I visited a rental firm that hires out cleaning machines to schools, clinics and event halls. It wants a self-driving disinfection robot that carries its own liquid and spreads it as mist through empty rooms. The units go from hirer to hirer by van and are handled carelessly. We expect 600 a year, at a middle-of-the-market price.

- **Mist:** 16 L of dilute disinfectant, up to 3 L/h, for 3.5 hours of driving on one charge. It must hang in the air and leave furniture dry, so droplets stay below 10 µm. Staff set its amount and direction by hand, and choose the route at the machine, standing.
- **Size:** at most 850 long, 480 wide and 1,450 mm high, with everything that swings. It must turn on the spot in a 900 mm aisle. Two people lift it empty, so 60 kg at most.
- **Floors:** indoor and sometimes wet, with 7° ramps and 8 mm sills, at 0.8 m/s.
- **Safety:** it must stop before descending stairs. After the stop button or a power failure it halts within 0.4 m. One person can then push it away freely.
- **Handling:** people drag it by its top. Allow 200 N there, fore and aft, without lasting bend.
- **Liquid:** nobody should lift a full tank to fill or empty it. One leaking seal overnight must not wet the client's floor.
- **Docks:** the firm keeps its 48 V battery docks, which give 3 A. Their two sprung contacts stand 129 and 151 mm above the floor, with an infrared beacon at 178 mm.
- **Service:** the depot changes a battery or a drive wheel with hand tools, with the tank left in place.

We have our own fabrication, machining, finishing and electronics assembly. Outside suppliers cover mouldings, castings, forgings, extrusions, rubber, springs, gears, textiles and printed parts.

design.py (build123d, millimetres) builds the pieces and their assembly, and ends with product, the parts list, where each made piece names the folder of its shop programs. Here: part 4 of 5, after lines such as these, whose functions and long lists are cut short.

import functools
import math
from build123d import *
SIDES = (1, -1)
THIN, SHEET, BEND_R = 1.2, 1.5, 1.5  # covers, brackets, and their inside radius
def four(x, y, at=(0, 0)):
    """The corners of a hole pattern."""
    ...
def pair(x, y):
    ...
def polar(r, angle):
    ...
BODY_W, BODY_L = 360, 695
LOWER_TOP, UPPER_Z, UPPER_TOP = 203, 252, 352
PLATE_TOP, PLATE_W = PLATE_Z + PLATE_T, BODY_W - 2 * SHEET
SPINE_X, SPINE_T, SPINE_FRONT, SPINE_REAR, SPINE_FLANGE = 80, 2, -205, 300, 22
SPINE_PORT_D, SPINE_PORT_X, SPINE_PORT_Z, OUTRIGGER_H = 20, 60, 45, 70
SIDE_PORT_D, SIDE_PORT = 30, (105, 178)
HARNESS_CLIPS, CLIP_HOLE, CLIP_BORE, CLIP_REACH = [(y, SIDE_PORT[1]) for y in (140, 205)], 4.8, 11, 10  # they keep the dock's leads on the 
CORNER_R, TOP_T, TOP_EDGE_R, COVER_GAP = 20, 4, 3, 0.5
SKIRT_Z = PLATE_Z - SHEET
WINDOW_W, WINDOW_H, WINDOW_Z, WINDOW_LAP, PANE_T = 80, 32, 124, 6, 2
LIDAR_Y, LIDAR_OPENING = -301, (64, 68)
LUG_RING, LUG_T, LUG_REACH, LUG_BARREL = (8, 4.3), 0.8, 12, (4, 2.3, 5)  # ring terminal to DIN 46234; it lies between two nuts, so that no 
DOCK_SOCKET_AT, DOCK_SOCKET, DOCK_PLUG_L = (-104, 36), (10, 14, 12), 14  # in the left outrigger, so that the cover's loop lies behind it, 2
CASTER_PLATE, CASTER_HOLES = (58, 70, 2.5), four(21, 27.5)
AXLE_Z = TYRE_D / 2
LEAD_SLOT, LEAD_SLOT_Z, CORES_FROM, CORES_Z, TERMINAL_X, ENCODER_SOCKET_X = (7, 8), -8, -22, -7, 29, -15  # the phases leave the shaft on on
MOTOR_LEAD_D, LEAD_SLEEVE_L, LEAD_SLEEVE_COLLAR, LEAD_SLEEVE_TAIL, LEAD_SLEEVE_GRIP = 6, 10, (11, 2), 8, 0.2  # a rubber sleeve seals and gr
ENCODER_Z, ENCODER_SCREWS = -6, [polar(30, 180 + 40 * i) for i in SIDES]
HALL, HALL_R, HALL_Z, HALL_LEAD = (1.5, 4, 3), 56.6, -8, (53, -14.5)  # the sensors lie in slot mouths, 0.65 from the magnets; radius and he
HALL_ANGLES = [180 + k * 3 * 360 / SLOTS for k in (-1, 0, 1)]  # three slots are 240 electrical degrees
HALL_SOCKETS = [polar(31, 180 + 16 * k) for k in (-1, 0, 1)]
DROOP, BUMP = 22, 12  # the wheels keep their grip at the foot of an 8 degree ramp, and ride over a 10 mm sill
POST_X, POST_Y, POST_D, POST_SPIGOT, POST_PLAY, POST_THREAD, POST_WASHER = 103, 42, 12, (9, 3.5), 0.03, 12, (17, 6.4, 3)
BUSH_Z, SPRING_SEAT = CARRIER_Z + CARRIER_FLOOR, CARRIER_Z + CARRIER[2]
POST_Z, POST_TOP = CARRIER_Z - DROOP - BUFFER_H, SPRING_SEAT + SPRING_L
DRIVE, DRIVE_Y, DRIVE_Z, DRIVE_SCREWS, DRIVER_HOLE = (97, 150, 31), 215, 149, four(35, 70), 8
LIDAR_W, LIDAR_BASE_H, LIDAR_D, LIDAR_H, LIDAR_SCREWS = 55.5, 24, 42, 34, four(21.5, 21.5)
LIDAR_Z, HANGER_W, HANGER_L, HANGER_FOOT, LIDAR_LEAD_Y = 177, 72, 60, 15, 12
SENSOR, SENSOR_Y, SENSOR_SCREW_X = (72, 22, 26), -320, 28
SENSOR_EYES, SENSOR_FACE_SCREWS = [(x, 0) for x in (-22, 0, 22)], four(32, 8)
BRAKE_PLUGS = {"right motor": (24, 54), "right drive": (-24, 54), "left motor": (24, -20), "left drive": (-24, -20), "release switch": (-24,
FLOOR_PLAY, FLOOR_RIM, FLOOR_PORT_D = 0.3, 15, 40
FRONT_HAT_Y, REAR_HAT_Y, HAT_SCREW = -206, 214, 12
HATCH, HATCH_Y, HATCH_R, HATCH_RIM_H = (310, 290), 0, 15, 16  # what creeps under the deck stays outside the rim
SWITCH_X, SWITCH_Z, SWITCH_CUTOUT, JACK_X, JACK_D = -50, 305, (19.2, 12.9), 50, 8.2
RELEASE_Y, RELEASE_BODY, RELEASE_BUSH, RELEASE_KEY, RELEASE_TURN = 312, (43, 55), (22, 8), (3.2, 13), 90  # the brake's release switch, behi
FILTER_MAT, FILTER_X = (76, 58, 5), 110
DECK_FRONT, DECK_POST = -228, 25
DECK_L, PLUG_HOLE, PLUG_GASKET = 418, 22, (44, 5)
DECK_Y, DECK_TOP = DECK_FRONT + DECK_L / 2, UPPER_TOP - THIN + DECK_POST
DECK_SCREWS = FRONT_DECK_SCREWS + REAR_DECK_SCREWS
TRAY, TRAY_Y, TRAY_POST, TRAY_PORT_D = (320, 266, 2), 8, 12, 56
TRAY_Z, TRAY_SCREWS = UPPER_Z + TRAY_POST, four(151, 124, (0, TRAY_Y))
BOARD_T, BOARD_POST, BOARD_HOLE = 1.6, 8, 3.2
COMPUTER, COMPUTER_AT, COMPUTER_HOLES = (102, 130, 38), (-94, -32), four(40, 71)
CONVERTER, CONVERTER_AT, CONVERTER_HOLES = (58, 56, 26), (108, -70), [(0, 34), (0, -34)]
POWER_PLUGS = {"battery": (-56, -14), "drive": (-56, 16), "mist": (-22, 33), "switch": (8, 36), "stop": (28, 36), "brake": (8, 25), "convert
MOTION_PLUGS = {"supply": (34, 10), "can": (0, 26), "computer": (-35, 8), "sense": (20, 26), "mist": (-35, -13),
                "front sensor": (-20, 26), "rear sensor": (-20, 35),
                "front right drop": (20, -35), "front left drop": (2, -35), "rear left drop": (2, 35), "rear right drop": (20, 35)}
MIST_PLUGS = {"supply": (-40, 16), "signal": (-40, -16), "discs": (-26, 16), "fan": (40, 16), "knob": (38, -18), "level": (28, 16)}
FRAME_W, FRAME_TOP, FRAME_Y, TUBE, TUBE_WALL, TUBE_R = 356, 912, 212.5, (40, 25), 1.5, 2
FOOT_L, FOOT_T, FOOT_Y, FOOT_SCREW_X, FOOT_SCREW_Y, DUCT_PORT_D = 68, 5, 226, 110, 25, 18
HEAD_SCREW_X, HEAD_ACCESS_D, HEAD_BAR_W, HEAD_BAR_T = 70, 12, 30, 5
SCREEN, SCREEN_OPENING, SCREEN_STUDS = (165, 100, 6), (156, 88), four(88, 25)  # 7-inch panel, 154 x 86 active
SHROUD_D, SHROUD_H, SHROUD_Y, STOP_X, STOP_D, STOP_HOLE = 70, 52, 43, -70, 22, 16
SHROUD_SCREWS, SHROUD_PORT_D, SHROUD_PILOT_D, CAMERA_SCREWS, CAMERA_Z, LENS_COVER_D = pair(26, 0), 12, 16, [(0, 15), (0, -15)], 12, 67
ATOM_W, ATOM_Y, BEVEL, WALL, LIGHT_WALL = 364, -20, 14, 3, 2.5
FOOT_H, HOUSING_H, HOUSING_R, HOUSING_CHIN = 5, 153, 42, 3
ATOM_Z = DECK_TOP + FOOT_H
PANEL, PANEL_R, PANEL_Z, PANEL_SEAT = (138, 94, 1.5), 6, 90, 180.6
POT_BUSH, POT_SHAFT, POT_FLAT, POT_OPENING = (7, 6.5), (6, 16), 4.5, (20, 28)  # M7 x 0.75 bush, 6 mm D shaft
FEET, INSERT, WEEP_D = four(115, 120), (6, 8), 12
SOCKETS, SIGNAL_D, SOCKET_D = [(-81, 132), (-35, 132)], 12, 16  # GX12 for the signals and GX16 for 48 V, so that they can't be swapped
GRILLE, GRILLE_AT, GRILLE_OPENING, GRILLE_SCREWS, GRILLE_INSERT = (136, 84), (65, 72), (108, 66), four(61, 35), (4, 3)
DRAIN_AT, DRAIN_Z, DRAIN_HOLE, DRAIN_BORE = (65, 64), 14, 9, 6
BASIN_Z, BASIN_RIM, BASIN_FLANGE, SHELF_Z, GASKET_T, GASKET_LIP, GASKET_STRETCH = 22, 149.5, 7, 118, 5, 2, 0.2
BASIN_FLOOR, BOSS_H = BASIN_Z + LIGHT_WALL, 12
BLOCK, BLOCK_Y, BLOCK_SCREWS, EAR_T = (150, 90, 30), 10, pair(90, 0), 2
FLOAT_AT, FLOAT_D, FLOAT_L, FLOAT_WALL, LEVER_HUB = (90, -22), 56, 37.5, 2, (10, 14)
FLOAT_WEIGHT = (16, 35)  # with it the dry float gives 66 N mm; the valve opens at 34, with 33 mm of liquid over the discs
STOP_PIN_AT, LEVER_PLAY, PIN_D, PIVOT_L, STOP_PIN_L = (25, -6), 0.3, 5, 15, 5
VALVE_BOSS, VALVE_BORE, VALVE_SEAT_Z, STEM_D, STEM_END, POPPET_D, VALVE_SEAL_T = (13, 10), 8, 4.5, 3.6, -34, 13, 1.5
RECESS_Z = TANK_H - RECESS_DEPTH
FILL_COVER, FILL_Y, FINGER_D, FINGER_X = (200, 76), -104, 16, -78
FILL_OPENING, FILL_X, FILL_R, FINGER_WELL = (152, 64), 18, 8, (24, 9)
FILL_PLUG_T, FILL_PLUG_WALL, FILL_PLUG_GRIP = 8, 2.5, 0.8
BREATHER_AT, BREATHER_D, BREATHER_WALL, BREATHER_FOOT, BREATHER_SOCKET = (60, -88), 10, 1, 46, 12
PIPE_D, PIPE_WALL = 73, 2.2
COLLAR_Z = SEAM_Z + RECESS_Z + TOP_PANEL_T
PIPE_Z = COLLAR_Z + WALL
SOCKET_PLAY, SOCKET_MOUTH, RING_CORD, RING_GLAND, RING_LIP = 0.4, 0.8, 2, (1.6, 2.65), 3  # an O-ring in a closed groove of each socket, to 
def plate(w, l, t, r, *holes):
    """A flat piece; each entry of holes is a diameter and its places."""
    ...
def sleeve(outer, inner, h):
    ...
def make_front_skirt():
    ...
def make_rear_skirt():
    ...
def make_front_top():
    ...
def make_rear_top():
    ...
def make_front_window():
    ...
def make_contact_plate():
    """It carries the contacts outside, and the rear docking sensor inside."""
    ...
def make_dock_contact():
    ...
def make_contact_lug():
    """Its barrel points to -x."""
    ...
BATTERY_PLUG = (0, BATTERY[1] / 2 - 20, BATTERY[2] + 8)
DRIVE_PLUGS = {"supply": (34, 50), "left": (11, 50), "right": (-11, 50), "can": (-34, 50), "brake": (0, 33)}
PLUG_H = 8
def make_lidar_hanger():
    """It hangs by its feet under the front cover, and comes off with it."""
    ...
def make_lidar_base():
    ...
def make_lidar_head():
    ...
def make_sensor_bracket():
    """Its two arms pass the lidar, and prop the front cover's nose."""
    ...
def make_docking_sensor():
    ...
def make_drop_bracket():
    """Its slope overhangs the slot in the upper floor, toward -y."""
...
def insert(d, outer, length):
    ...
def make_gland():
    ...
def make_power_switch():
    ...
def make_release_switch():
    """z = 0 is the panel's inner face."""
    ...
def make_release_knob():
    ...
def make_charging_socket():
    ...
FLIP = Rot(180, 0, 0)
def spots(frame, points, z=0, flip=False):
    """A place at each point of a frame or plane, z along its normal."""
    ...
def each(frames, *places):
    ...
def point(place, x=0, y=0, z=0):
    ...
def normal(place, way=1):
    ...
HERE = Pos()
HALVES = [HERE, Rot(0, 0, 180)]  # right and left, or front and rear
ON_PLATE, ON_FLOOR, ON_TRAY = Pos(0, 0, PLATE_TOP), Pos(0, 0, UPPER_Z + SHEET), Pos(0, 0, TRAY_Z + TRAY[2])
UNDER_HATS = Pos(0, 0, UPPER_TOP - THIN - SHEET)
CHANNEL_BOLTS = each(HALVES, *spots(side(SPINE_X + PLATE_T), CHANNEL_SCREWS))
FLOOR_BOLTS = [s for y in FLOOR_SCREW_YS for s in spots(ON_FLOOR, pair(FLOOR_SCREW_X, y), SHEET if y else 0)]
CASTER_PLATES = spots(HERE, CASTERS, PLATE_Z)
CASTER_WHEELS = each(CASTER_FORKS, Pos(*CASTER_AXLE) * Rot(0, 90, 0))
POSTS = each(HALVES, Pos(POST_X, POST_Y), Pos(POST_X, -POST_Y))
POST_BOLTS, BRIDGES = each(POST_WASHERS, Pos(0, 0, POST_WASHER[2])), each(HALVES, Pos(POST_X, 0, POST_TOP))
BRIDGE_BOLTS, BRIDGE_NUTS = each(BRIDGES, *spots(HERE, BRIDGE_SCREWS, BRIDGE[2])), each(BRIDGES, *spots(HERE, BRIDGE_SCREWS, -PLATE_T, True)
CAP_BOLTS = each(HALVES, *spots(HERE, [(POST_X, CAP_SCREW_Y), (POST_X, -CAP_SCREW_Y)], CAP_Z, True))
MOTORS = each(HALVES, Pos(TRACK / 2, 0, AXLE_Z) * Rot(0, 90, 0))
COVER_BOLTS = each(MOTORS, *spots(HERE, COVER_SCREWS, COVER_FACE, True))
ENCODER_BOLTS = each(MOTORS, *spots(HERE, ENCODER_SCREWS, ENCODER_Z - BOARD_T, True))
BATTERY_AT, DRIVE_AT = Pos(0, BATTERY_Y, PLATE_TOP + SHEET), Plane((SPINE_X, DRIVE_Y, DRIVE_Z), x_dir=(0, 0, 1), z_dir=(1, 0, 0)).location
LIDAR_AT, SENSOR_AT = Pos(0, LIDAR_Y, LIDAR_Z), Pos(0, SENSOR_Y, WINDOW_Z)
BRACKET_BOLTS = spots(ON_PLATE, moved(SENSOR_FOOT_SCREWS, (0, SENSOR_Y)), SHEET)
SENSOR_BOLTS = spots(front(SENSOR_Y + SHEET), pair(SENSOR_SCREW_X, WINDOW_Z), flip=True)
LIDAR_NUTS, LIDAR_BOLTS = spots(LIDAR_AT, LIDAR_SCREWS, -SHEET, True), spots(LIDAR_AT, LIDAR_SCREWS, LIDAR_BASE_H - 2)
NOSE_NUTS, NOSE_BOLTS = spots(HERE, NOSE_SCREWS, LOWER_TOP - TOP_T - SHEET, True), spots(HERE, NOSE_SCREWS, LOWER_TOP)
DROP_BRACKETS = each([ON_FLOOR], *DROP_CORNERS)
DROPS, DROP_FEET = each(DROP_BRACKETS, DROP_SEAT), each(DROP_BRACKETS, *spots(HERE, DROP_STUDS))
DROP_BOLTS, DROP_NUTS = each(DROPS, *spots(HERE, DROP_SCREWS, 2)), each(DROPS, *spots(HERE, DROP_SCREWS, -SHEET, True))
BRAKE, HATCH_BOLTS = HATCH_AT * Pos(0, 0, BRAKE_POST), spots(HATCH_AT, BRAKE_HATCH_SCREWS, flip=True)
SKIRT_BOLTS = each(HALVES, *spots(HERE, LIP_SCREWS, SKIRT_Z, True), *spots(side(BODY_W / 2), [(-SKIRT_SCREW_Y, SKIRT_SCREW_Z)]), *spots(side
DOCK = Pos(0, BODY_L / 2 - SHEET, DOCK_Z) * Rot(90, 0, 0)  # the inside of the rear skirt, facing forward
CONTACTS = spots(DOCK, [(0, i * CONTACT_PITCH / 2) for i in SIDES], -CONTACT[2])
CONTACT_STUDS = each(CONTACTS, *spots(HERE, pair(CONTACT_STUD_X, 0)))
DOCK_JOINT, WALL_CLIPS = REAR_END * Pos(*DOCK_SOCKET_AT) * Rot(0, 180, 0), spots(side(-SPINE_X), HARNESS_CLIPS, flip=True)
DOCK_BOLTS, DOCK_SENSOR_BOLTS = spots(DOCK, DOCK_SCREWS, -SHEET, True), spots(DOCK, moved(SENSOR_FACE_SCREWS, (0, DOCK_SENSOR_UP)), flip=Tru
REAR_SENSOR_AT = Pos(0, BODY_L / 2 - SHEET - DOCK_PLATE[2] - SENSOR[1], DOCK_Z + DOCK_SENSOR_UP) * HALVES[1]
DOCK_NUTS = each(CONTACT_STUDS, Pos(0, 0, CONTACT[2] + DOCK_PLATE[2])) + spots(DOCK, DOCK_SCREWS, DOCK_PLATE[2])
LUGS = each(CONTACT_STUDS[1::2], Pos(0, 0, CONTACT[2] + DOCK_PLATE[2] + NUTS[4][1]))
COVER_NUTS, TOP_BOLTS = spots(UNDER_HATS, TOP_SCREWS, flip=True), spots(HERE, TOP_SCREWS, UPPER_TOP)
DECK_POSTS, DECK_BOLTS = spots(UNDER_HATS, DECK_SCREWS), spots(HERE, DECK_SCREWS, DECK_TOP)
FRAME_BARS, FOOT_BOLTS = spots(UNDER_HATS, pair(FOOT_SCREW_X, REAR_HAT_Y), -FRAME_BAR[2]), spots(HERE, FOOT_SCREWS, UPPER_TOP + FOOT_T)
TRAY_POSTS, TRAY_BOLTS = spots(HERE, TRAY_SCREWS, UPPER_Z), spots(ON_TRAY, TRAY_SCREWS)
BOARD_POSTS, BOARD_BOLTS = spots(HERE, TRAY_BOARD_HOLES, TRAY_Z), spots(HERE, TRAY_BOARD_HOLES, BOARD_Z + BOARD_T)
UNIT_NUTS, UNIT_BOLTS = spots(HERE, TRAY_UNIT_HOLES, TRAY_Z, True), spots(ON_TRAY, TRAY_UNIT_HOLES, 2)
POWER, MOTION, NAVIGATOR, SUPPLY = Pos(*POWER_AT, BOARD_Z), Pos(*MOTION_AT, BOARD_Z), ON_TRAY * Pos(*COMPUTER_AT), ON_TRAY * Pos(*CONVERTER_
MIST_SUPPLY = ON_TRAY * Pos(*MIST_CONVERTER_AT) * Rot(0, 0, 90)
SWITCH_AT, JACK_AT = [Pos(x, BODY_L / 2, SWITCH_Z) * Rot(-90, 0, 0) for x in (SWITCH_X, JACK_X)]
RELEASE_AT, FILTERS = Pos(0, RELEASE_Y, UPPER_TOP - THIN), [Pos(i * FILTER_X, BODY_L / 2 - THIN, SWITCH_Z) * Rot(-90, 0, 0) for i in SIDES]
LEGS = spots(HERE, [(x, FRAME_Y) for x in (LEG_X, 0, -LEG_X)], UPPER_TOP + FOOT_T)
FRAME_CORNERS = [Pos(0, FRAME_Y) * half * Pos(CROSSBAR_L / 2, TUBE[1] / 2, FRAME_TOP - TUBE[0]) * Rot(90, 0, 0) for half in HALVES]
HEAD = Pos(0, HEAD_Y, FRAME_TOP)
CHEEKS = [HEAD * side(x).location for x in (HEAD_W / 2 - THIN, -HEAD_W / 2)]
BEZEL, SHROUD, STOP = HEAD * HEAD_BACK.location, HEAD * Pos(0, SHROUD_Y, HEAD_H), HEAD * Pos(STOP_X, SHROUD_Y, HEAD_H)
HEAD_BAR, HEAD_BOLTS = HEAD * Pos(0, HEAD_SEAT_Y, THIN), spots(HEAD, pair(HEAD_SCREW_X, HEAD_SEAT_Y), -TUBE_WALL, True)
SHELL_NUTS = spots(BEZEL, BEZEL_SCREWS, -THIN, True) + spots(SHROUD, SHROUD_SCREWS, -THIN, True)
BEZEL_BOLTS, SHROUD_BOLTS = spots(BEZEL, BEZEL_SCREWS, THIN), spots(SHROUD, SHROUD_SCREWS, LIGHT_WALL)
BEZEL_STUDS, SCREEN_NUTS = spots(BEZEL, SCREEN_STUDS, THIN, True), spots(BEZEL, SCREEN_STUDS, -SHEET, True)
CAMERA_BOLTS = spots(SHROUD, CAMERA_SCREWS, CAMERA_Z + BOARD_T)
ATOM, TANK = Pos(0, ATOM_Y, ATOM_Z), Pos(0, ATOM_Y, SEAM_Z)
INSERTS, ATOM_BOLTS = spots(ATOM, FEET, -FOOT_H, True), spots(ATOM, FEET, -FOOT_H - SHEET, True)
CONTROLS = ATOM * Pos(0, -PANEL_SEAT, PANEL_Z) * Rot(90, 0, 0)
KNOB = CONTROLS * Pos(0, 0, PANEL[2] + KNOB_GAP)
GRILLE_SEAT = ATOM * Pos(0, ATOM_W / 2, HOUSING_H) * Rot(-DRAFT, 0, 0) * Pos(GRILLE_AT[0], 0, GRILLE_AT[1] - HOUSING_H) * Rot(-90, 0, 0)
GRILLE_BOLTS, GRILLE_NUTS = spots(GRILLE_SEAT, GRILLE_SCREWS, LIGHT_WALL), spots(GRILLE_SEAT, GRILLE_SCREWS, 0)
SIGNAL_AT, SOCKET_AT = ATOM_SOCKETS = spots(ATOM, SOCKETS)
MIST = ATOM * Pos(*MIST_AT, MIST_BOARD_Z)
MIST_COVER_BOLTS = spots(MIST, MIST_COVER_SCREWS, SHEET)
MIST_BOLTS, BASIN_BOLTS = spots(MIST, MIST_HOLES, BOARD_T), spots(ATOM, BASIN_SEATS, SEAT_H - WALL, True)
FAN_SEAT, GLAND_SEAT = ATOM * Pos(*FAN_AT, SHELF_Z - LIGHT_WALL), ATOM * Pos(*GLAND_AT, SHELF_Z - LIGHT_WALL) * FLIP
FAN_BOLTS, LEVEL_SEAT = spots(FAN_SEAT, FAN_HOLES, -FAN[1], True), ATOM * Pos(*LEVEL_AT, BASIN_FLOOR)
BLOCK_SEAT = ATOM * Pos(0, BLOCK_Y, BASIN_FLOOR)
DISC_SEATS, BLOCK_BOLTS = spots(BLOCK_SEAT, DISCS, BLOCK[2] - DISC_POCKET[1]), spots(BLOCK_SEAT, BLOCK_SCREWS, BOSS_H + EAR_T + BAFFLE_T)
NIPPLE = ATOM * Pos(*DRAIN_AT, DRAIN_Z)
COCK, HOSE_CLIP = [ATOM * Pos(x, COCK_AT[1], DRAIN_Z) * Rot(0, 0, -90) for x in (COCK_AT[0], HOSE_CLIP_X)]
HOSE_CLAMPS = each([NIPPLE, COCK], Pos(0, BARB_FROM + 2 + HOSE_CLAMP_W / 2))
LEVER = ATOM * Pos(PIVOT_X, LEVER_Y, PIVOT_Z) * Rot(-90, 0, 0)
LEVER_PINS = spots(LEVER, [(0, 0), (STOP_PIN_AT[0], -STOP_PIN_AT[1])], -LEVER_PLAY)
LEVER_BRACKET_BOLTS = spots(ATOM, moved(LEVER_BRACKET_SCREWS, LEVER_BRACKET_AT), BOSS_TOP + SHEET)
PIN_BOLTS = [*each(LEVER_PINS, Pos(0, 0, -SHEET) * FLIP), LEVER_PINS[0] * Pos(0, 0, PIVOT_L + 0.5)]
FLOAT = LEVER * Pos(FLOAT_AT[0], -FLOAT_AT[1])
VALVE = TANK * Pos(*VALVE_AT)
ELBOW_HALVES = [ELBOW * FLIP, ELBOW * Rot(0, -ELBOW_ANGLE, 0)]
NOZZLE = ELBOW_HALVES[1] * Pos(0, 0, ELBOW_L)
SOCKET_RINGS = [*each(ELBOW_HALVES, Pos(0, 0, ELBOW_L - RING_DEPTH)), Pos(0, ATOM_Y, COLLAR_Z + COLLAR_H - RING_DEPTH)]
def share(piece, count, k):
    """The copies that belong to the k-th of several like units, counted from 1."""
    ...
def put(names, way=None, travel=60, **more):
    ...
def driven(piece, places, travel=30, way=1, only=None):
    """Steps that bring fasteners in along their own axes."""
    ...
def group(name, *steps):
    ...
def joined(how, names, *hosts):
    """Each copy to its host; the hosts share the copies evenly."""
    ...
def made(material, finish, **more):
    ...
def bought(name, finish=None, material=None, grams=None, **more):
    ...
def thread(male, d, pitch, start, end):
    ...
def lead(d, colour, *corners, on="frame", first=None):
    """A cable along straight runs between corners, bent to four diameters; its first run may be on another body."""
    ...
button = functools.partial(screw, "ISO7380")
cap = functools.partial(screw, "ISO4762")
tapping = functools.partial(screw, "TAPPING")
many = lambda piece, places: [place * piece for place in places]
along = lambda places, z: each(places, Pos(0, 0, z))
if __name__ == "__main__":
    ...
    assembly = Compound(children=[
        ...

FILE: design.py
        *many(make_drop_bracket(), DROP_BRACKETS),  # Drop bracket
        *many(clinch_nut(3), DROP_NUTS),  # Drop sensor nut
        *many(stud(3, 8), along(DROP_FEET, -SHEET)),  # Drop bracket stud
        *many(nut(3), along(DROP_FEET, SHEET)),  # Drop bracket nut
        Pos(0, SENSOR_Y, PLATE_TOP) * make_sensor_bracket(),  # Sensor bracket-1
        *many(make_docking_sensor(), [SENSOR_AT, REAR_SENSOR_AT]),  # Docking sensor
        *many(button(3, 6), SENSOR_BOLTS),  # Sensor screw
        *many(button(4, 6), BRACKET_BOLTS),  # Bracket screw
        *many(clinch_nut(4), NOSE_NUTS),  # Nose nut
        *many(button(4, 8), NOSE_BOLTS),  # Nose screw
        Pos(0, LIDAR_Y, LOWER_TOP - TOP_T) * FLIP * make_lidar_hanger(),  # Lidar hanger-1
        *many(clinch_nut(3), LIDAR_NUTS),  # Lidar nut
        LIDAR_AT * make_lidar_base(),  # Lidar base-1
        LIDAR_AT * Pos(0, 0, LIDAR_BASE_H) * make_lidar_head(),  # Lidar head-1
        *many(cap(3, 25), LIDAR_BOLTS),  # Lidar screw
        Pos(0, 0, SKIRT_Z) * make_front_skirt(),  # Front skirt-1
        Pos(0, 0, LOWER_TOP - TOP_T) * make_front_top(),  # Front top-1
        Pos(0, SHEET - BODY_L / 2, WINDOW_Z) * Rot(-90, 0, 0) * make_front_window(),  # Front window-1
        HALVES[1] * Pos(0, 0, SKIRT_Z) * make_rear_skirt(),  # Rear skirt-1
        HALVES[1] * Pos(0, 0, LOWER_TOP - TOP_T) * make_rear_top(),  # Rear top-1
        *many(button(4, 6), SKIRT_BOLTS),  # Skirt screw
        DOCK * make_contact_plate(),  # Contact plate-1
        *many(make_dock_contact(), CONTACTS),  # Dock contact
        *many(stud(4, 18), CONTACT_STUDS),  # Contact stud
        *many(button(4, 12), DOCK_BOLTS),  # Contact plate screw
        *many(nut(4), DOCK_NUTS),  # Contact nut
        *many(make_contact_lug(), LUGS),  # Contact lug
        *many(nut(4), along(LUGS, LUG_T)),  # Lug nut
        *many(button(3, 10), DOCK_SENSOR_BOLTS),  # Rear sensor screw
        Pos(0, 0, UPPER_Z) * make_upper_floor(),  # Upper floor-1
        ON_FLOOR * Pos(0, FRONT_HAT_Y) * make_front_bulkhead(),  # Front bulkhead-1
        ON_FLOOR * Pos(0, REAR_HAT_Y) * make_rear_bulkhead(),  # Rear bulkhead-1
        Pos(0, 0, UPPER_Z) * grommet(FLOOR_PORT_D, SHEET, 35),  # Floor grommet-1
        *many(make_frame_bar(), FRAME_BARS),  # Frame bar
        UNDER_HATS * Pos(0, FRAME_Y) * cable_bush(10),  # Frame bush-1
        *many(button(5, 8), FLOOR_BOLTS),  # Floor screw
        *many(clinch_nut(4), COVER_NUTS),  # Cover nut
        *many(standoff(4, DECK_POST), DECK_POSTS),  # Deck standoff
        *many(standoff(4, TRAY_POST), TRAY_POSTS),  # Tray standoff
        Pos(0, TRAY_Y, TRAY_Z) * make_board_tray(),  # Board tray-1
        *many(button(4, 8), TRAY_BOLTS),  # Tray screw
        *many(standoff(3, BOARD_POST), BOARD_POSTS),  # Board standoff
        *many(clinch_nut(4), UNIT_NUTS),  # Tray nut
        POWER * make_power_board(),  # Power board-1
        MOTION * make_motion_board(),  # Motion board-1
        *many(button(3, 6), BOARD_BOLTS),  # Board screw
        NAVIGATOR * make_computer(),  # Computer-1
        SUPPLY * make_converter(),  # Converter-1
        MIST_SUPPLY * make_mist_converter(),  # Mist converter-1
        *many(button(4, 8), UNIT_BOLTS),  # Unit screw
        Pos(0, 0, UPPER_TOP) * make_upper_cover(),  # Upper cover-1
        Pos(0, HATCH_Y, UPPER_TOP - THIN) * make_hatch_rim(),  # Hatch rim-1
        *many(make_standoff_seal(), spots(HERE, DECK_SCREWS, UPPER_TOP)),  # Standoff seal
        *many(button(4, 6), TOP_BOLTS),  # Cover screw
        SWITCH_AT * make_power_switch(),  # Power switch-1
        JACK_AT * make_charging_socket(),  # Charging socket-1
        JACK_AT * Pos(0, 0, -THIN) * FLIP * nut(8, 13, 4),  # Charging socket nut-1
        RELEASE_AT * make_release_switch(),  # Release switch-1
        RELEASE_AT * make_release_knob(),  # Release knob-1
        RELEASE_AT * Pos(0, 0, THIN) * nut(RELEASE_BUSH[0], 27, 4),  # Release switch nut-1
        *many(plate(*FILTER_MAT, 0), each(FILTERS, FLIP)),  # Filter mat
        Pos(0, DECK_Y, DECK_TOP) * make_deck(),  # Deck-1
        *many(button(4, 8), DECK_BOLTS),  # Deck screw
        Pos(0, FOOT_Y, UPPER_TOP) * make_frame_foot(),  # Frame foot-1
        *many(make_frame_leg(), LEGS),  # Frame leg
        Pos(CROSSBAR_L / 2, FRAME_Y, FRAME_TOP - TUBE[0] / 2) * Rot(0, -90, 0) * make_crossbar(),  # Crossbar-1
        *many(make_frame_corner(), FRAME_CORNERS),  # Frame corner
        *many(button(6, 16), FOOT_BOLTS),  # Frame screw
        HEAD * make_head_shell(),  # Head shell-1
        *many(make_head_cheek(), CHEEKS),  # Head cheek
        HEAD_BAR * make_head_bar(),  # Head bar-1
        *many(clinch_nut(3), SHELL_NUTS),  # Shell nut
        *many(button(5, 8), HEAD_BOLTS),  # Head screw
        HEAD_BAR * Pos(0, 0, HEAD_BAR_T) * FLIP * cable_bush(50),  # Head bush-1
        BEZEL * make_bezel(),  # Bezel-1
        *many(stud(3, 8), BEZEL_STUDS),  # Screen stud
        BEZEL * make_screen(),  # Screen-1
        BEZEL * Pos(0, 0, -SCREEN[2]) * make_display_board(),  # Display board-1
        *many(nut(3), SCREEN_NUTS),  # Screen nut
        *many(button(3, 6), BEZEL_BOLTS),  # Bezel screw
        SHROUD * make_camera_shroud(),  # Camera shroud-1
        *many(button(3, 6), SHROUD_BOLTS),  # Shroud screw
        SHROUD * make_shroud_plug(),  # Shroud plug-1
        SHROUD * Pos(0, 0, CAMERA_Z) * make_camera(),  # Camera-1
        *many(tapping(2.9, 9.5), CAMERA_BOLTS),  # Camera screw
        SHROUD * Pos(0, 0, SHROUD_H - PANE_T) * make_lens_cover(),  # Lens cover-1
        STOP * make_stop_switch(),  # Stop switch-1
        STOP * make_stop_mushroom(),  # Stop mushroom-1
        STOP * Pos(0, 0, -THIN) * FLIP * nut(STOP_HOLE, 19, 3),  # Stop nut-1
        ATOM * make_housing(),  # Housing-1
        *many(insert(5, *INSERT), INSERTS),  # Foot insert
        *many(button(5, 8), ATOM_BOLTS),  # Housing screw
        CONTROLS * make_control_panel(),  # Control panel-1
        CONTROLS * make_potentiometer(),  # Potentiometer-1
        CONTROLS * make_potentiometer_shaft(),  # Potentiometer shaft-1
        CONTROLS * Pos(0, 0, PANEL[2]) * nut(POT_BUSH[0], 10, 2),  # Potentiometer nut-1
        KNOB * make_knob(),  # Knob-1
        KNOB * Pos(0, FLAT_Y - 8, KNOB_SCREW_Z) * Rot(90, 0, 0) * set_screw(3, 8),  # Knob screw-1
        GRILLE_SEAT * make_grille(),  # Grille-1
        *many(button(3, 6), GRILLE_BOLTS),  # Grille screw
        *many(insert(3, *GRILLE_INSERT), GRILLE_NUTS),  # Grille nut
        SOCKET_AT * panel_socket(SOCKET_D),  # Atomizer socket-1
        SOCKET_AT * Pos(0, 0, WALL) * nut(SOCKET_D, 19, 3),  # Socket nut-1
        SOCKET_AT * cable_plug(SOCKET_D),  # Atomizer plug-1
        SIGNAL_AT * panel_socket(SIGNAL_D),  # Signal socket-1
        SIGNAL_AT * Pos(0, 0, WALL) * nut(SIGNAL_D, 15, 3),  # Signal socket nut-1
        SIGNAL_AT * cable_plug(SIGNAL_D),  # Signal plug-1
        *many(sleeve(PLUG_GASKET[0], PLUG_HOLE, PLUG_GASKET[1]), along(ATOM_SOCKETS, -FOOT_H)),  # Plug gasket
        MIST * make_mist_board(),  # Mist board-1
        *many(tapping(2.9, 9.5), MIST_BOLTS),  # Mist board screw
        MIST * make_mist_cover(),  # Mist cover-1
        *many(tapping(2.9, 9.5), MIST_COVER_BOLTS),  # Mist cover screw
        ATOM * make_basin(),  # Basin-1
        *many(tapping(4.2, 13), BASIN_BOLTS),  # Basin screw
        ATOM * Pos(0, 0, BASIN_RIM) * make_basin_gasket(),  # Basin gasket-1
        FAN_SEAT * make_fan_frame(),  # Fan frame-1
        FAN_SEAT * make_fan_rotor(),  # Fan rotor-1
        *many(tapping(4.2, 38), FAN_BOLTS),  # Fan screw
        GLAND_SEAT * make_gland(),  # Gland-1
        GLAND_SEAT * Pos(0, 0, -LIGHT_WALL) * FLIP * nut(12, 18, 6),  # Gland nut-1
        LEVEL_SEAT * make_level_switch(),  # Level switch-1
        LEVEL_SEAT * sleeve(16, 8, 1.2),  # Level switch seal-1
        LEVEL_SEAT * Pos(0, 0, -LIGHT_WALL) * FLIP * nut(8, 13, 4),  # Level switch nut-1
        BLOCK_SEAT * make_transducer_block(),  # Transducer block-1
        *many(make_disc_seal(), DISC_SEATS),  # Disc seal
        *many(make_disc(), DISC_SEATS),  # Disc
        *many(make_disc_ring(), DISC_SEATS),  # Disc ring
        BLOCK_SEAT * Pos(0, 0, BOSS_H + EAR_T) * make_baffle(),  # Baffle-1
        *many(tapping(4.2, 13), BLOCK_BOLTS),  # Block screw
        NIPPLE * make_drain_nipple(),  # Drain nipple-1
        ATOM * Pos(0, 0, DRAIN_Z) * make_drain_hose(),  # Drain hose-1
        *many(make_hose_clamp(), HOSE_CLAMPS),  # Hose clamp
        COCK * make_drain_cock(),  # Drain cock-1
        COCK * make_cock_handle(),  # Cock handle-1
        HOSE_CLIP * make_hose_clip(),  # Hose clip-1
        ATOM * Pos(*LEVER_BRACKET_AT, BOSS_TOP) * make_lever_bracket(),  # Lever bracket-1
        *many(tapping(4.2, 13), LEVER_BRACKET_BOLTS),  # Lever bracket screw
        LEVER_PINS[0] * sleeve(PIN_D, 3, PIVOT_L),  # Lever pivot-1
        LEVER_PINS[1] * sleeve(PIN_D, 3, STOP_PIN_L),  # Lever stop-1
        LEVER * make_float_lever(),  # Float lever-1
        FLOAT * Pos(0, 0, FLOAT_WALL) * dowel(*FLOAT_WEIGHT),  # Float weight-1
        FLOAT * Pos(0, 0, FLOAT_L) * make_float_lid(),  # Float lid-1
        LEVER_PINS[0] * Pos(0, 0, PIVOT_L) * sleeve(7, 3.2, 0.5),  # Pivot washer-1
        *many(button(3, 6), PIN_BOLTS),  # Pin screw
        TANK * make_tank_floor(),  # Tank floor-1
        VALVE * make_poppet(),  # Poppet-1
        VALVE * Pos(0, 0, VALVE_SEAT_Z - 0.2) * sleeve(POPPET_D, STEM_D - 0.4, VALVE_SEAL_T + 0.2),  # Valve seal-1
        VALVE * Pos(0, 0, STEM_SHOULDER) * make_valve_spring(),  # Valve spring-1
        VALVE * make_valve_foot(),  # Valve foot-1
        VALVE * Pos(0, 0, WALL) * make_strainer(),  # Strainer-1
        TANK * Pos(*BREATHER_AT, WALL) * make_breather(),  # Breather-1
        TANK * make_tank_shell(),  # Tank shell-1
        TANK * TANK_FRONT.location * make_level_window(),  # Level window-1
        TANK * Pos(0, 0, RECESS_Z) * make_top_panel(),  # Top panel-1
        TANK * Pos(0, FILL_Y, RECESS_Z) * make_fill_cover(),  # Fill cover-1
        TANK * Pos(FILL_X, FILL_Y, RECESS_Z - FILL_PLUG_T) * make_fill_plug(),  # Fill plug-1
        Pos(0, ATOM_Y, COLLAR_Z) * make_collar(),  # Collar-1
        Pos(0, ATOM_Y, PIPE_Z) * make_mist_pipe(),  # Mist pipe-1
        *many(make_elbow_half(), ELBOW_HALVES),  # Elbow half
        *many(o_ring(PIPE_D, 2 * GLAND_R, RING_CORD), SOCKET_RINGS),  # Socket ring
        NOZZLE * make_nozzle_cap(),  # Nozzle cap-1
    ])

    X, Y, UP = (1, 0, 0), (0, 1, 0), (0, 0, 1)
    AHEAD, DOWN = (0, -1, 0), (0, 0, -1)
    WHITE, BLACK, PLASTIC, GLOSS = "#e6eaec paint", "black paint", "#eceef0 plastic", "#141416 plastic"
    STEEL, DC01, ALU, STAINLESS = "mild steel S235", "steel DC01", "aluminium 5052-H32", "stainless steel 316"
    MOTOR = "frameless outrunner motor 115 x 24, 27 slots, 30 poles, 6 N m at 6 A, 18 N m at 18 A, with three Hall sensors"
    ENCODER = "magnetic ring encoder, 4096 counts, with thermistor and sockets for the Hall sensors, 5 V"
    LIDAR = "360 degree lidar 55.5 x 55.5, 5 V 2 W, with its motor"
    FOGGER = "six-disc ultrasonic fogger block, 1.7 MHz, 48 V 150 W, 3 L/h, IP68, with drive level input 0 to 10 V, level sensor and thermal cut-out"
    CASTER, CASTER_WHEEL = "swivel caster 75 with ball race, plate 70 x 58", "caster wheel 75 x 26, polyurethane on nylon, with thread guards, 50 kg"
    POT, FAN_UNIT = "potentiometer 10k, 270 degrees, friction and end stops inside", "moisture-proof fan 80 x 25 with brushless motor, 12 V 2 W"
    DISPLAY, STOP_BUTTON = "7-inch IPS touch screen with display and wireless board, 5 V 3 W", "emergency stop button 16 mm, latching, 1 NC, 60 V 1 A"
    RELEASE = "rotary cam switch for a 22 hole, IP65, two positions with detents, 5 poles, 20 A"
    DRAIN_COCK = "in-line stopcock for 8 hose, PP with FKM seals, quarter turn, friction and end stops inside"

    made_pieces = {
        **dict.fromkeys(["Base plate", "Right spine wall", "Left spine wall", "Front spine end", "Rear spine end", "Wheel channel"], made(STEEL, BLACK)),
        **dict.fromkeys(["Battery cradle", "Battery strap", "Battery door", "Sensor bracket", "Drop bracket", "Brake hatch"], made(DC01, BLACK)),
        **dict.fromkeys(["Front skirt", "Rear skirt", "Front top", "Rear top", "Lidar hanger"], made(ALU, WHITE)),
        **dict.fromkeys(["Upper floor", "Front bulkhead", "Rear bulkhead", "Upper cover", "Hatch rim", "Deck", "Head shell", "Head cheek", "Bezel"], made(DC01, WHITE)),
        **dict.fromkeys(["Frame foot", "Frame leg", "Crossbar", "Frame corner", "Frame bar", "Head bar"], made(STEEL, WHITE)),
        **dict.fromkeys(["Housing", "Tank shell", "Tank floor", "Knob", "Grille", "Collar", "Nozzle cap", "Camera shroud"], made("ABS", PLASTIC)),
        **dict.fromkeys(["Mist pipe", "Elbow half", "Valve foot", "Breather"], made("PVC", PLASTIC)),
        **dict.fromkeys(["Basin", "Float lever", "Float lid"], made("PP", "light grey plastic")),
        **dict.fromkeys(["Top panel", "Fill cover", "Control panel", "Front window"], made("acrylic", GLOSS)),
        **dict.fromkeys(["Baffle", "Lever bracket", "Poppet"], made(STAINLESS, "stainless steel")),
        **dict.fromkeys(["Power board", "Motion board", "Mist board", "Brake board"], made("FR4", "green plastic")),
        "Level window": made("acrylic", "#343a3a plastic"),
        "Lens cover": made("acrylic", "clear"),
        "Guide post": made("hardened shaft steel", "chrome"),
        "Wheel spring": made("stainless steel 304", "stainless steel"),
        "Valve spring": made(STAINLESS, "stainless steel"),
        "Carrier": made("aluminium 6061-T6", "aluminium"),
        "Post bridge": made(STEEL, "zinc steel"),
        "Clamp cap": made("structural steel S355", "zinc steel"),
        "Motor shaft": made("steel C45", "blackened steel"),
        "Motor shell": made("aluminium A356", "aluminium"),
        "Motor cover": made("aluminium 6061-T6", "aluminium"),
        "Board tray": made(ALU, "aluminium"),
        "Mist cover": made(ALU, "aluminium"),
        "Contact plate": made("acetal (POM)", "black plastic"),
        "Dock contact": made("brass C260", "nickel"),
        "Basin gasket": made("foam", "black foam"),
        "Fill plug": made("rubber EPDM", "black rubber"),
    }

    standard = {  # machine screws are bought with a locking patch, which their names leave out
        "ISO7380 M3x6": ["Encoder screw", "Sensor screw", "Board screw", "Brake board screw", "Bezel screw", "Shroud screw", "Pin screw", "Grille screw", "Drop sensor screw"],
        "ISO7380 M3x10": ["Rear sensor screw"],
        "ISO7380 M4x6": ["Bracket screw", "Skirt screw", "Cover screw", "Door screw", "Hatch screw"],
        "ISO7380 M4x8": ["Strap screw", "Drive screw", "Tray screw", "Unit screw", "Deck screw", "Nose screw"],
        "ISO7380 M4x10": ["Motor cover screw"],
        "ISO7380 M4x12": ["Contact plate screw"],
        "ISO7380 M5x8": ["Housing screw", "Floor screw", "Head screw"],
        "ISO7380 M6x12": ["Channel screw", "Post screw"],
        "ISO7380 M6x16": ["Caster screw", "Frame screw"],
        "ISO7380 M6x40": ["Bridge screw"],
        "ISO4026 M3x8": ["Knob screw"],
        "ISO7089 M3": ["Pivot washer"],
        "ISO2338 16x35": ["Float weight"],
        "ISO4762 M3x25": ["Lidar screw"],
        "ISO4762 M6x20": ["Cap screw"],
        "ISO4017 M8x55": ["Axle bolt"],
        "TAPPING 2.9x9.5": ["Camera screw", "Mist board screw", "Mist cover screw"],
        "TAPPING 4.2x13": ["Basin screw", "Block screw", "Lever bracket screw"],
        "TAPPING 4.2x38": ["Fan screw"],
        "ISO4032 M3": ["Screen nut", "Drop bracket nut"],
        "ISO4032 M4": ["Contact nut", "Lug nut"],
        "ISO7040 M6": ["Caster nut"],
        "ISO7040 M8": ["Axle nut"],
        "ISO4035 M8": ["Level switch nut"],
        "ISO4035 M8x1": ["Charging socket nut"],
        "ISO4035 M12x1.5": ["Gland nut"],
        "CLINCH M3": ["Lidar nut", "Shell nut", "Drop sensor nut"],
        "CLINCH M4": ["Cover nut", "Tray nut", "Door nut", "Drive nut", "Nose nut"],
        "CLINCH M5": ["Floor nut"],
        "CLINCH M6": ["Channel nut", "Bridge nut"],
        "STANDOFF M3x8": ["Board standoff"],
        "STANDOFF M3x12": ["Brake board standoff"],
        "STANDOFF M4x12": ["Tray standoff"],
        "STANDOFF M4x25": ["Deck standoff"],
        "STUD M3x8": ["Screen stud", "Drop bracket stud"],
        "STUD M4x18": ["Contact stud"],
        "INSERT M3x3": ["Grille nut"],
        "INSERT M5x8": ["Foot insert"],
        "BEARING 6002": ["Shell bearing inner", "Shell bearing outer"],
        "BEARING 6003": ["Cover bearing inner", "Cover bearing outer"],
        "GLAND M12": ["Gland"],
        "SWITCH rocker": ["Power switch"],
        "JACK 5.5x2.1": ["Charging socket"],
    }
    stainless = {**dict.fromkeys(["Skirt screw", "Cover screw", "Deck screw", "Frame screw", "Bezel screw", "Grille screw", "Contact plate screw", "Axle bolt", "Axle nut", "Knob screw", "Nose screw", "Hatch screw",
                                  "Channel screw", "Post screw", "Bridge screw", "Cap screw", "Motor cover screw", "Rear sensor screw", "Float weight", "Level switch nut"], ("stainless steel", "stainless steel 304")),
                 **dict.fromkeys(["Fan screw", "Gland nut", "Block screw", "Lever bracket screw", "Pin screw", "Pivot washer"], ("stainless steel", STAINLESS))}
    spacer = lambda length, grams: bought(f"round spacer 5 x {length}, tapped M3 through", "stainless steel", STAINLESS, grams, threads=[thread(False, 3, 0.5, (0, 0, 0), (0, 0, length))])
    panel_nut = bought("panel nut M16 x 1", "nickel", "brass", 3, threads=[thread(False, 16, 1, (0, 0, 0), (0, 0, 3))])
    units = {
        "Caster plate": bought(CASTER, "blackened steel", "steel", 110),
        "Caster fork": bought(CASTER, "blackened steel", "steel", 115),
        "Caster hub": bought(CASTER_WHEEL, "#d8dadc plastic", "PA6", 45),
        "Caster cap": bought(CASTER_WHEEL, "#2c2c30 plastic", "PP", 3),
        "Caster tread": bought(CASTER_WHEEL, "#5c5c60 rubber", "rubber", 55),
        "Droop buffer": bought("rubber washer 28 x 11.5 x 4", "black rubber", "rubber NR", 2.5),
        "Bump washer": bought("hollow rubber buffer 20 x 11.5 x 25", "black rubber", "rubber NR", 6),
        "Bush": bought("linear ball bushing LM12LUU, 12 x 21 x 57, greased and sealed", "steel", "steel", 80),
        "Wave washer": bought("wave spring washer 15.2 x 20, free height 1.8, 100 N at 1", "blackened steel", "spring steel", 0.4),
        "Post washer": bought("heavy washer DIN 7349 M6, 6.4 x 17 x 3", "stainless steel", "stainless steel 304", 4.6),
        "Stator key": bought("parallel key DIN 6885 A 6 x 6 x 10", "steel", "steel", 2.5),
        "Stator": bought(MOTOR, "steel", "steel", 810, threads=[thread(False, 3, 0.5, (*at, ENCODER_Z), (*at, ENCODER_Z + 7)) for at in ENCODER_SCREWS]),
        "Winding": bought(MOTOR, "copper", "copper", 380),
        "Magnet ring": bought(MOTOR, "nickel", "steel", 500),
        "Hall sensor": bought(MOTOR, "black plastic", "plastic", 0.1),
        "Encoder board": bought(ENCODER, "green plastic", "FR4", 4),
        "Encoder ring": bought(ENCODER, "#3a3430 plastic", "ferrite", 16),
        "Shaft seal": bought("radial shaft seal 17 x 30 x 5 NBR", "black rubber", "rubber NBR", 4),
        "Lead sleeve": bought("push-in rubber cable sleeve for an 8 hole and a 6 cable", "black rubber", "rubber EPDM", 0.8),
        "Tyre": bought("solid tyre 173 x 46 for a 146 rim", "black rubber", "rubber NR", 330),
        "Battery": bought("lithium-ion pack 13S3P of 21700 cells, 48 V 16 Ah, 25 A, with protection board and thermistor", "#2a5fb0 plastic", "plastic", 3250),
        "Door pad": bought("self-adhesive foam pad 80 x 56 x 10", "black foam", "foam", 6),
        "Servo drive": bought("two-channel hub motor servo drive, 24 to 60 V, 15 A rated and 30 A peak a channel, CAN, enable input, brake output", "#26282c paint", "aluminium", 430),
        "Docking sensor": bought("infrared docking and range sensor, 5 V 1 W", "black plastic", "plastic", 40,
                                 threads=[thread(False, 3, 0.5, (x, 0, 0), (x, -6, 0)) for x, _ in pair(SENSOR_SCREW_X, 0)]
                                 + [thread(False, 3, 0.5, (x, -SENSOR[1], z), (x, 6 - SENSOR[1], z)) for x, z in SENSOR_FACE_SCREWS]),
        "Drop sensor": bought("infrared time-of-flight drop sensor, 0.1 to 2 m, 2 degree beam, 100 Hz, switching output, 5 V 0.35 W", "black plastic", "plastic", 8),
        "Lidar base": bought(LIDAR, "black plastic", "plastic", 70),
        "Lidar head": bought(LIDAR, GLOSS, "plastic", 40),
        "Computer": bought("fanless navigation computer, 12 V 18 W", "#3c4046 paint", "aluminium", 600),
        "Converter": bought("DC converter 48 V to 12 V, 5 A", "aluminium", "aluminium", 150),
        "Mist converter": bought("buck-boost DC converter 48 V to 48 V, 4 A, input 36 to 60 V", "aluminium", "aluminium", 170),
        "Screen": bought(DISPLAY, GLOSS, "glass", 190),
        "Display board": bought(DISPLAY, "#1c4a8c plastic", "FR4", 35),
        "Camera": bought("USB fisheye camera 38 x 38, 5 V 1 W", "black plastic", "plastic", 22),
        "Stop switch": bought(STOP_BUTTON, "chrome", "brass", 22, threads=[thread(True, STOP_HOLE, 1, (0, 0, 0), (0, 0, -12))]),
        "Stop mushroom": bought(STOP_BUTTON, "#301416 plastic", "plastic", 5),
        "Stop nut": panel_nut,
        "Socket nut": panel_nut,
        "Atomizer socket": bought("keyed panel socket GX16, 2 pins, 7 A", "nickel", "brass", 10,
                                  threads=[thread(True, SOCKET_D, 1, (0, 0, 0), (0, 0, 9)), thread(True, SOCKET_D, 1, (0, 0, -3), (0, 0, -9))]),
        "Atomizer plug": bought("keyed cable plug GX16, 2 pins, 7 A", "nickel", "brass", 16, threads=[thread(False, SOCKET_D, 1, (0, 0, -3), (0, 0, -9))]),
        "Signal socket": bought("keyed panel socket GX12, 3 pins, 3 A", "nickel", "brass", 6,
                                threads=[thread(True, SIGNAL_D, 1, (0, 0, 0), (0, 0, 9)), thread(True, SIGNAL_D, 1, (0, 0, -3), (0, 0, -9))]),
        "Signal plug": bought("keyed cable plug GX12, 3 pins, 3 A", "nickel", "brass", 10, threads=[thread(False, SIGNAL_D, 1, (0, 0, -3), (0, 0, -9))]),
        "Signal socket nut": bought("panel nut M12 x 1", "nickel", "brass", 2, threads=[thread(False, SIGNAL_D, 1, (0, 0, 0), (0, 0, 3))]),
        "Dock socket": bought("keyed snap-in panel socket, 6 pins at 4.2, 9 A", "white plastic", "PA6", 4),
        "Dock plug": bought("keyed cable plug with latch, 6 pins at 4.2, 9 A", "white plastic", "PA6", 3),
        "Contact lug": bought("crimp ring terminal DIN 46234 4-2.5, tinned", "nickel", "copper", 0.8),
        "Harness clip": bought("push-mount cable clip for a 4.8 hole", "black plastic", "PA6", 0.6),
        "Release switch": bought(RELEASE, "black plastic", "plastic", 130, threads=[thread(True, RELEASE_BUSH[0], 1, (0, 0, 0), (0, 0, RELEASE_BUSH[1]))]),
        "Release knob": bought(RELEASE, "black plastic", "plastic", 4),
        "Release switch nut": bought("panel nut M22 x 1", "nickel", "brass", 8, threads=[thread(False, RELEASE_BUSH[0], 1, (0, 0, 0), (0, 0, 4))]),
        "Filter mat": bought("mist filter mat 76 x 58 x 5, with a self-adhesive rim", "black foam", "foam", 1),
        "Shroud plug": bought("rubber blanking plug 14 x 12", "black rubber", "rubber EPDM", 0.9),
        "Plug gasket": bought("self-adhesive closed-cell foam washer 44 x 22 x 5", "black foam", "foam", 1),
        "Potentiometer": bought(POT, "zinc steel", "steel", 6, threads=[thread(True, POT_BUSH[0], 0.75, (0, 0, 0), (0, 0, POT_BUSH[1]))]),
        "Potentiometer shaft": bought(POT, "aluminium", "aluminium", 1),
        "Potentiometer nut": bought("panel nut M7 x 0.75", "zinc steel", "steel", 1, threads=[thread(False, POT_BUSH[0], 0.75, (0, 0, 0), (0, 0, 2))]),
        "Fan frame": bought(FAN_UNIT, "black plastic", "PBT-GF30", 62),
        "Fan rotor": bought(FAN_UNIT, "black plastic", "PBT-GF30", 24),
        "Level switch": bought("sealed reed float switch with two floats, low and high in series, PP, M8, 100 V 0.5 A", "white plastic", "PP", 20, threads=[thread(True, 8, 1.25, (0, 0, 0), (0, 0, -12))]),
        "Level switch seal": bought("flat seal 16 x 8 x 1.2 FKM", "black rubber", "rubber FKM", 0.3),
        "Lever pivot": spacer(PIVOT_L, 1.6),
        "Lever stop": spacer(STOP_PIN_L, 0.5),
        "Valve seal": bought("flat valve seal 13 x 3.2 x 1.7 FKM, 50 Shore A", "black rubber", "rubber FKM", 0.4),
        "Transducer block": bought(FOGGER, "stainless steel", STAINLESS, 1050),
        "Disc seal": bought(FOGGER, "black rubber", "rubber FKM", 2),
        "Disc": bought(FOGGER, "#efe9d8 plastic", "ceramic", 3),
        "Disc ring": bought(FOGGER, "stainless steel", STAINLESS, 11),
        "Drain nipple": bought("weld-on elbow nipple for 8 hose, PP", "light grey plastic", "PP", 2),
        "Drain hose": bought("silicone hose 8 x 12, cut to 280", "white rubber", "silicone", 21),
        "Hose clamp": bought("stepless ear hose clamp 10.8 to 13.3, 7 wide", "stainless steel", "stainless steel 304", 1.5),
        "Drain cock": bought(DRAIN_COCK, "white plastic", "PP", 4),
        "Cock handle": bought(DRAIN_COCK, "white plastic", "PP", 2),
        "Hose clip": bought("self-adhesive snap clip for 12 tube", "white plastic", "PA6", 2),
        "Strainer": bought("push-on thimble strainer 26 x 24, 0.2 stainless mesh in a moulded silicone frame", "white rubber", "silicone", 3),
        "Standoff seal": bought("stepped rubber bush for a 12 hole, bore 6.4, EPDM", "black rubber", "rubber EPDM", 0.6),
        "Frame bush": bought("push-in rubber cable sleeve 18, cut to 10", "black rubber", "rubber EPDM", 1),
        "Head bush": bought("push-in rubber cable sleeve 18, cut to 50", "black rubber", "rubber EPDM", 3),
        "Socket ring": bought("O-ring 72 x 2 FKM", "white rubber", "rubber FKM", 1.4),
        "Spine grommet": bought("cable grommet 20", "black rubber", "rubber EPDM", 2),
        "Side grommet": bought("cable grommet 30", "black rubber", "rubber EPDM", 3),
        "Floor grommet": bought("cable grommet 40", "black rubber", "rubber EPDM", 5),
    }

    bodies, joints, stops, springs, joins, wheel_steps, caster_steps = {"frame": ["Base plate-1"]}, [], [], [], [], [], []
    for k, hand in enumerate(("right", "left"), 1):
        one = lambda *pieces: [f"{piece}-{k}" for piece in pieces]
        out, inward = normal(MOTORS[k - 1]), normal(MOTORS[k - 1], -1)
        posts, buffers, washers, bushes, coils = [share(piece, 2, k) for piece in ("Guide post", "Droop buffer", "Bump washer", "Bush", "Wheel spring")]
        bodies[f"{hand} carrier"] = [*one("Carrier", "Clamp cap", "Motor shaft", "Lead sleeve", "Stator key", "Stator", "Winding", "Encoder board", "Wave washer", "Shell bearing inner", "Cover bearing inner"),
                                     *bushes, *share("Cap screw", 2, k), *share("Encoder screw", 2, k), *share("Hall sensor", 3, k)]
        bodies[f"{hand} wheel"] = [*one("Motor shell", "Magnet ring", "Tyre", "Motor cover", "Encoder ring", "Shaft seal", "Shell bearing outer", "Cover bearing outer"), *share("Motor cover screw", 6, k)]
        joints += [{"name": f"{hand} springing", "type": "slide", "on": "frame", "moves": f"{hand} carrier", "at": point(HALVES[k - 1], POST_X, 0, AXLE_Z), "axis": UP, "range": [-DROOP, BUMP]},
                   {"name": f"{hand} wheel", "type": "hinge", "on": f"{hand} carrier", "moves": f"{hand} wheel", "at": point(MOTORS[k - 1]), "axis": X}]
        stops += [{"joint": f"{hand} springing", "at": -DROOP, "between": [f"Carrier-{k}", buffers[0]]}, {"joint": f"{hand} springing", "at": BUMP, "between": [bushes[0], washers[0]]}]
        springs += [{"copy": coil, "from": ["frame", point(post, z=POST_TOP)], "to": [f"{hand} carrier", point(post, z=SPRING_SEAT)]} for coil, post in zip(coils, POSTS[2 * k - 2:])]
        joins += [*joined("glue", bushes, f"Carrier-{k}"), *joined("press", share("Bridge nut", 2, k), f"Wheel channel-{k}"), *joined("press", buffers, *posts), *joined("press", washers, *posts),
                  *joined("press", one("Stator", "Lead sleeve"), f"Motor shaft-{k}"),
                  *joined("press", one("Shell bearing outer"), f"Motor shell-{k}"), *joined("glue", one("Magnet ring", "Tyre"), f"Motor shell-{k}"),
                  *joined("press", one("Cover bearing outer", "Shaft seal"), f"Motor cover-{k}"), *joined("glue", one("Encoder ring"), f"Motor cover-{k}")]
        wheel_steps += [
            group(f"{hand} slider", put(one("Carrier")), put(bushes, UP, 50)),
            group(f"{hand} springing", put(one("Wheel channel")), put(share("Bridge nut", 2, k), DOWN, 30), put(posts, UP, 30), put(share("Post washer", 2, k), DOWN, 30),
                  *driven("Post screw", POST_BOLTS, only=share("Post screw", 2, k)), put(buffers, UP, 140), put(f"@{hand} slider", UP, 120), put(washers, UP), put(coils, UP, 80),
                  put(one("Post bridge"), UP), *driven("Bridge screw", BRIDGE_BOLTS, 60, only=share("Bridge screw", 2, k))),
            put(f"@{hand} springing", out, 150), *driven("Channel screw", CHANNEL_BOLTS, 120, only=share("Channel screw", 4, k)),
            group(f"{hand} stator", put(one("Motor shaft")), put(one("Stator key"), UP, 20), put(one("Stator", "Winding") + share("Hall sensor", 3, k), out), put(one("Wave washer"), out, 30), put(one("Encoder board"), inward, 80),
                  *driven("Encoder screw", ENCODER_BOLTS, 80, only=share("Encoder screw", 2, k)), put(one("Lead sleeve"), inward, 30)),
            group(f"{hand} motor cover", put(one("Motor cover")), put(one("Cover bearing inner", "Cover bearing outer"), out), put(one("Shaft seal"), inward), put(one("Encoder ring"), out)),
            group(f"{hand} motor", put(one("Motor shell")), put(one("Shell bearing inner", "Shell bearing outer"), inward), put(one("Magnet ring"), inward), put(one("Tyre"), inward),
                  put(f"@{hand} stator", inward), put(f"@{hand} motor cover", inward, 80), *driven("Motor cover screw", COVER_BOLTS, 60, only=share("Motor cover screw", 6, k))),
            put(f"@{hand} motor", DOWN, 200), put(one("Clamp cap"), DOWN, 100), *driven("Cap screw", CAP_BOLTS, 100, only=share("Cap screw", 2, k))]
    for k, (plate_at, wheel_at) in enumerate(zip(CASTER_PLATES, CASTER_WHEELS), 1):
        bodies[f"caster fork {k}"], bodies[f"caster wheel {k}"] = [f"Caster fork-{k}", f"Axle bolt-{k}", f"Axle nut-{k}"], [f"Caster hub-{k}", f"Caster tread-{k}", *share("Caster cap", 2, k)]
        joints += [{"name": f"swivel {k}", "type": "hinge", "on": "frame", "moves": f"caster fork {k}", "at": point(plate_at), "axis": UP},
                   {"name": f"caster {k}", "type": "hinge", "on": f"caster fork {k}", "moves": f"caster wheel {k}", "at": point(wheel_at), "axis": normal(wheel_at)}]
        caster_steps += [put([f"Caster plate-{k}", f"Caster fork-{k}"], DOWN), put(share("Caster screw", 4, k), UP),
                         *[put(name, path=[[0, 0, -11], [2 * x, 2 * y, 0]]) for name, (x, y) in zip(share("Caster nut", 4, k), CASTER_HOLES)],
                         put(bodies[f"caster wheel {k}"], DOWN), put(f"Axle bolt-{k}", normal(wheel_at, -1), 70), put(f"Axle nut-{k}", normal(wheel_at), 30)]

    # Rails
    #   48 V, 25 A: battery -> power board, fuse 20 A. Dock contacts and charging socket feed it with 3 A through diodes, so they are dead until docked.
    #     Of its 768 Wh, 3.5 h of driving at 3 L/h take 742: fogger 150 W, its converter 6, drive 23, computer 18, the rest 15.
    #   48 V stop loop, 1 A peak: power switch -> stop button -> release switch -> precharge of the drive rail, gates of its switch, the drive's enable input, and coils of the brake relays.
    #   48 V drive rail, 18 A peak: through three 80 V MOSFETs, which close 1 s after the stop loop and open within 1 ms of it -> servo drive and mist converter (fuse 5 A).
    #   48 V mist, 3.2 A: the mist converter holds it steady from a full battery to an empty one -> atomizer.
    #   48 V logic, 1 A: through the power switch -> converter -> 12 V, 5 A -> computer and motion board. It stays on when the robot is stopped.
    #   5 V, 2 A: from the computer's USB ports -> lidar, camera, screen; from the motion board -> two docking sensors and four drop sensors.
    # Loads
    #   Hub motors, 6 A rated, 18 A peak, with encoder, Hall sensors and thermistor: by a lead through the shaft, over the brake board, to one channel each of the servo drive.
    #   Brake relays, 4 x 19 mA: held by the stop loop and the drive's brake output. Some 50 ms after either fails, with the drive dead, they part the motors from it and short the windings,
    #     1 N m s a wheel: the full robot, 74 kg, stops in 0.27 m from 0.8 m/s, the controller's limit. They slow it to 0.4 m/s on 8 degrees but don't hold it, so it parks on the level.
    #   Release switch: four poles open the windings' short, with or without power, so that the robot is pushed freely; the fifth opens the stop loop, so that it can't drive unbraked.
    #   Servo drive: CAN from the motion board. Motion board: serial from the computer and the docking sensors; it reads the drop sensors, the rails and the level switch.
    #   Discs, 48 V 3.1 A: mist board, while the level is neither low nor high and the motion board enables it; the knob sets their drive level. Fan, 12 V: it runs on for 40 s.
    power = {name: point(POWER, *at, BOARD_T + 12) for name, at in POWER_PLUGS.items()}
    motion = {name: point(MOTION, *at, BOARD_T + 7) for name, at in MOTION_PLUGS.items()}
    mist = {name: point(MIST, *at, BOARD_T + 7) for name, at in MIST_PLUGS.items()}
    drive = {name: point(DRIVE_AT, *at, DRIVE[2] + PLUG_H) for name, at in DRIVE_PLUGS.items()}
    brake = {name: point(BRAKE, *at, BOARD_T + (13 if " " in name else 7)) for name, at in BRAKE_PLUGS.items()}
    computer = {name: point(NAVIGATOR, *at, COMPUTER[2] + 2) for name, at in COMPUTER_PLUGS.items()}
    converter = {name: point(SUPPLY, *at, CONVERTER[2] + 2) for name, at in CONVERTER_PLUGS.items()}
    mist_converter = {name: point(MIST_SUPPLY, *at, CONVERTER[2] + 2) for name, at in MIST_CONVERTER_PLUGS.items()}
    port_z, in_atom, in_head = PLATE_TOP + SPINE_PORT_Z, functools.partial(point, ATOM), functools.partial(point, HEAD)
    climb = lambda x, y, low, high, plug: [(x, y, low), (x, y, high), (*plug[:2], high), plug]  # up through the floor's grommet
    post = lambda x, y, low, high: [(x, FRAME_Y - 60, low), (x, FRAME_Y + y, low), in_head(x, HEAD_SEAT_Y + y, high)]  # up the middle post
    lanes = dict(zip(("supply", "can", "left", "right", "brake"), [*four(5.5, 5.5, SIDE_PORT), SIDE_PORT]))
    to_drive = lambda name, inside, outside: [(inside, *lanes[name]), (outside, *lanes[name]), (outside, *drive[name][1:]), drive[name]]  # out through the right wall
    up_from = lambda plug, z: [plug, (*plug[:2], z)]
    to_mist = lambda x, z, name: [(x, mist[name][1], ATOM_Z + z), *up_from(mist[name], ATOM_Z + z)[::-1]]  # along the basin's side to the board, where it is plugged from above
    core = lambda motor, x, y, z, end: [point(motor, x, y, CORES_FROM), point(motor, x, y, CORES_Z + z), point(motor, end, y, CORES_Z + z)]  # sleeved, out of the shaft's slot
    (dock_x, _, dock_z), release_y = point(DOCK_JOINT), RELEASE_Y - RELEASE_BODY[0] / 2
    dock_loop = lambda up: [*[(x, 331 + up, z) for x, z in ((-100, 182), (-158, 182), (-158, dock_z + up), (dock_x, dock_z + up))], point(DOCK_JOINT, 0, up, DOCK_PLUG_L)]  # the cover comes back 130 on it
    along_wall = lambda up, y, z: [point(DOCK_JOINT, 0, up, -DOCK_SOCKET[2]), point(DOCK_JOINT, 0, up, -25), *[(x, at, SIDE_PORT[1] + up) for x, at in
                                   ((-SPINE_X - CLIP_REACH, 220), (-SPINE_X - CLIP_REACH, SIDE_PORT[0]), (-60, SIDE_PORT[0]), (-60, y))], (-60, y, z)]  # through both clips into the spine
    drop_ways = {"front right": [], "front left": [], "rear left": [(-110, 78, 300), (-42, 48, 296), (-26, -20, 296)], "rear right": [(146, 125, 300), (146, 20, 300)]}
    through_bulkhead = lambda at: [(math.copysign(125, at.X), math.copysign(y, at.Y), 300) for y in (268, 145)]
    cables = [  # the leads to both lower covers, to the brake hatch and to the deck have loops, so that these come off before they are unplugged
        *[lead(1.5, "white", *[point(motor, *at, HALL_LEAD[1]) for at in (polar(HALL_LEAD[0], angle), *[polar(33, angle)] * (angle != 180), socket)],
               point(motor, *socket, ENCODER_Z - BOARD_T - 1.4), on=f"{hand} carrier") for hand, motor in zip(("right", "left"), MOTORS) for angle, socket in zip(HALL_ANGLES, HALL_SOCKETS)],
        *[lead(2, colour, *core(motor, *at, TERMINAL_X), on=f"{hand} carrier") for hand, motor in zip(("right", "left"), MOTORS)
          for colour, at in (("yellow", (-2.2, -0.6, 1)), ("green", (-1, -2.1, -0.5)), ("blue", (0, 0, -1.5)))],
        *[lead(2.5, "grey", *core(motor, 1, 1.7, -0.3, ENCODER_SOCKET_X), on=f"{hand} carrier") for hand, motor in zip(("right", "left"), MOTORS)],
        lead(MOTOR_LEAD_D, "black", point(MOTORS[0], z=CORES_FROM), (48, 0, AXLE_Z), (48, 0, 172), *up_from(brake["right motor"], 172)[::-1], first="right carrier"),
        lead(MOTOR_LEAD_D, "black", point(MOTORS[1], z=CORES_FROM), (-48, 0, AXLE_Z), (-48, 0, 164), *up_from(brake["left motor"], 164)[::-1], first="left carrier"),
        lead(6, "black", *up_from(brake["right drive"], 200), (20, 20, 156), (58, 42, 164), *to_drive("right", 58, 153)),
        lead(6, "black", *up_from(brake["left drive"], 145), (0, -168, 145), (36, -168, 145), (36, 18, 143), (52, 44, 148), *to_drive("left", 52, 147)),
        lead(3, "yellow", *up_from(brake["enable"], 185), (50, 20, 185), *to_drive("brake", 50, 128)),
        lead(3, "yellow", *up_from(brake["coils"], 198), *climb(0, 3, 198, 340, power["brake"])),
        lead(8, "black", *up_from(brake["release switch"], 176), (-36, -180, 176), (-36, -180, 232), (-3, -90, 218), (-3, -3, 218), (-3, -3, 362), (20, 90, 362), (20, 150, 320),
             (20, 240, SWITCH_Z), (10, release_y - 15, SWITCH_Z), (10, release_y, SWITCH_Z)),
        lead(7, "red", point(BATTERY_AT, *BATTERY_PLUG), (*point(BATTERY_AT, *BATTERY_PLUG)[:2], 215), *climb(8, 8, 215, 330, power["battery"])),
        lead(7, "red", *to_drive("supply", 9, 143)[::-1], *climb(9, -3, 195, 350, power["drive"])),
        lead(4, "blue", *to_drive("can", 25, 163)[::-1], (25, -16, 183), *climb(5, -13, 215, 320, motion["can"])),
        lead(4, "black", point(LIDAR_AT, 0, LIDAR_LEAD_Y), (0, LIDAR_Y + LIDAR_LEAD_Y, 152), (50, -285, 152), (50, -240, 152), (-SPINE_PORT_X, -240, port_z + 3),
             (-SPINE_PORT_X, -5, port_z + 3), (-SPINE_PORT_X, 0, 225), *climb(-13, 0, 225, 335, computer["lidar"])),
        lead(4, "grey", point(SENSOR_AT), (0, LIDAR_Y + 28, WINDOW_Z), (-SPINE_PORT_X, SPINE_FRONT - 25, port_z - 3), (-SPINE_PORT_X, -90, port_z - 3), (-SPINE_PORT_X - 8, -45, port_z - 3), (-SPINE_PORT_X - 8, -40, 212),
             *climb(-9, -10, 208, 320, motion["front sensor"])),
        lead(3, "grey", point(REAR_SENSOR_AT), point(REAR_SENSOR_AT, y=12), point(REAR_SENSOR_AT, 70, 12), *dock_loop(3.4)),
        lead(3, "grey", *along_wall(3.4, 36, 240), (-11, 6, 240), (-11, 6, 290), (-24, 0, 290), *up_from(motion["rear sensor"], 290)[::-1]),
        *[lead(3, colour, *[point(lug, -x, 0, LUG_BARREL[0] / 2) for x in (LUG_REACH, 20)], point(lug, -45, 0, 7 - up), *dock_loop(up))
          for lug, up, colour in zip(LUGS, (0, -3.4), ("red", "black"))],
        *[lead(3, colour, *along_wall(up, 24 + 3 * way, 230), *climb(2 * way - 4, 11 + 2 * way, 230, 302 - 3 * way, (power["dock"][0] - 2 * way, *power["dock"][1:])))
          for up, way, colour in zip((0, -3.4), SIDES, ("red", "black"))],
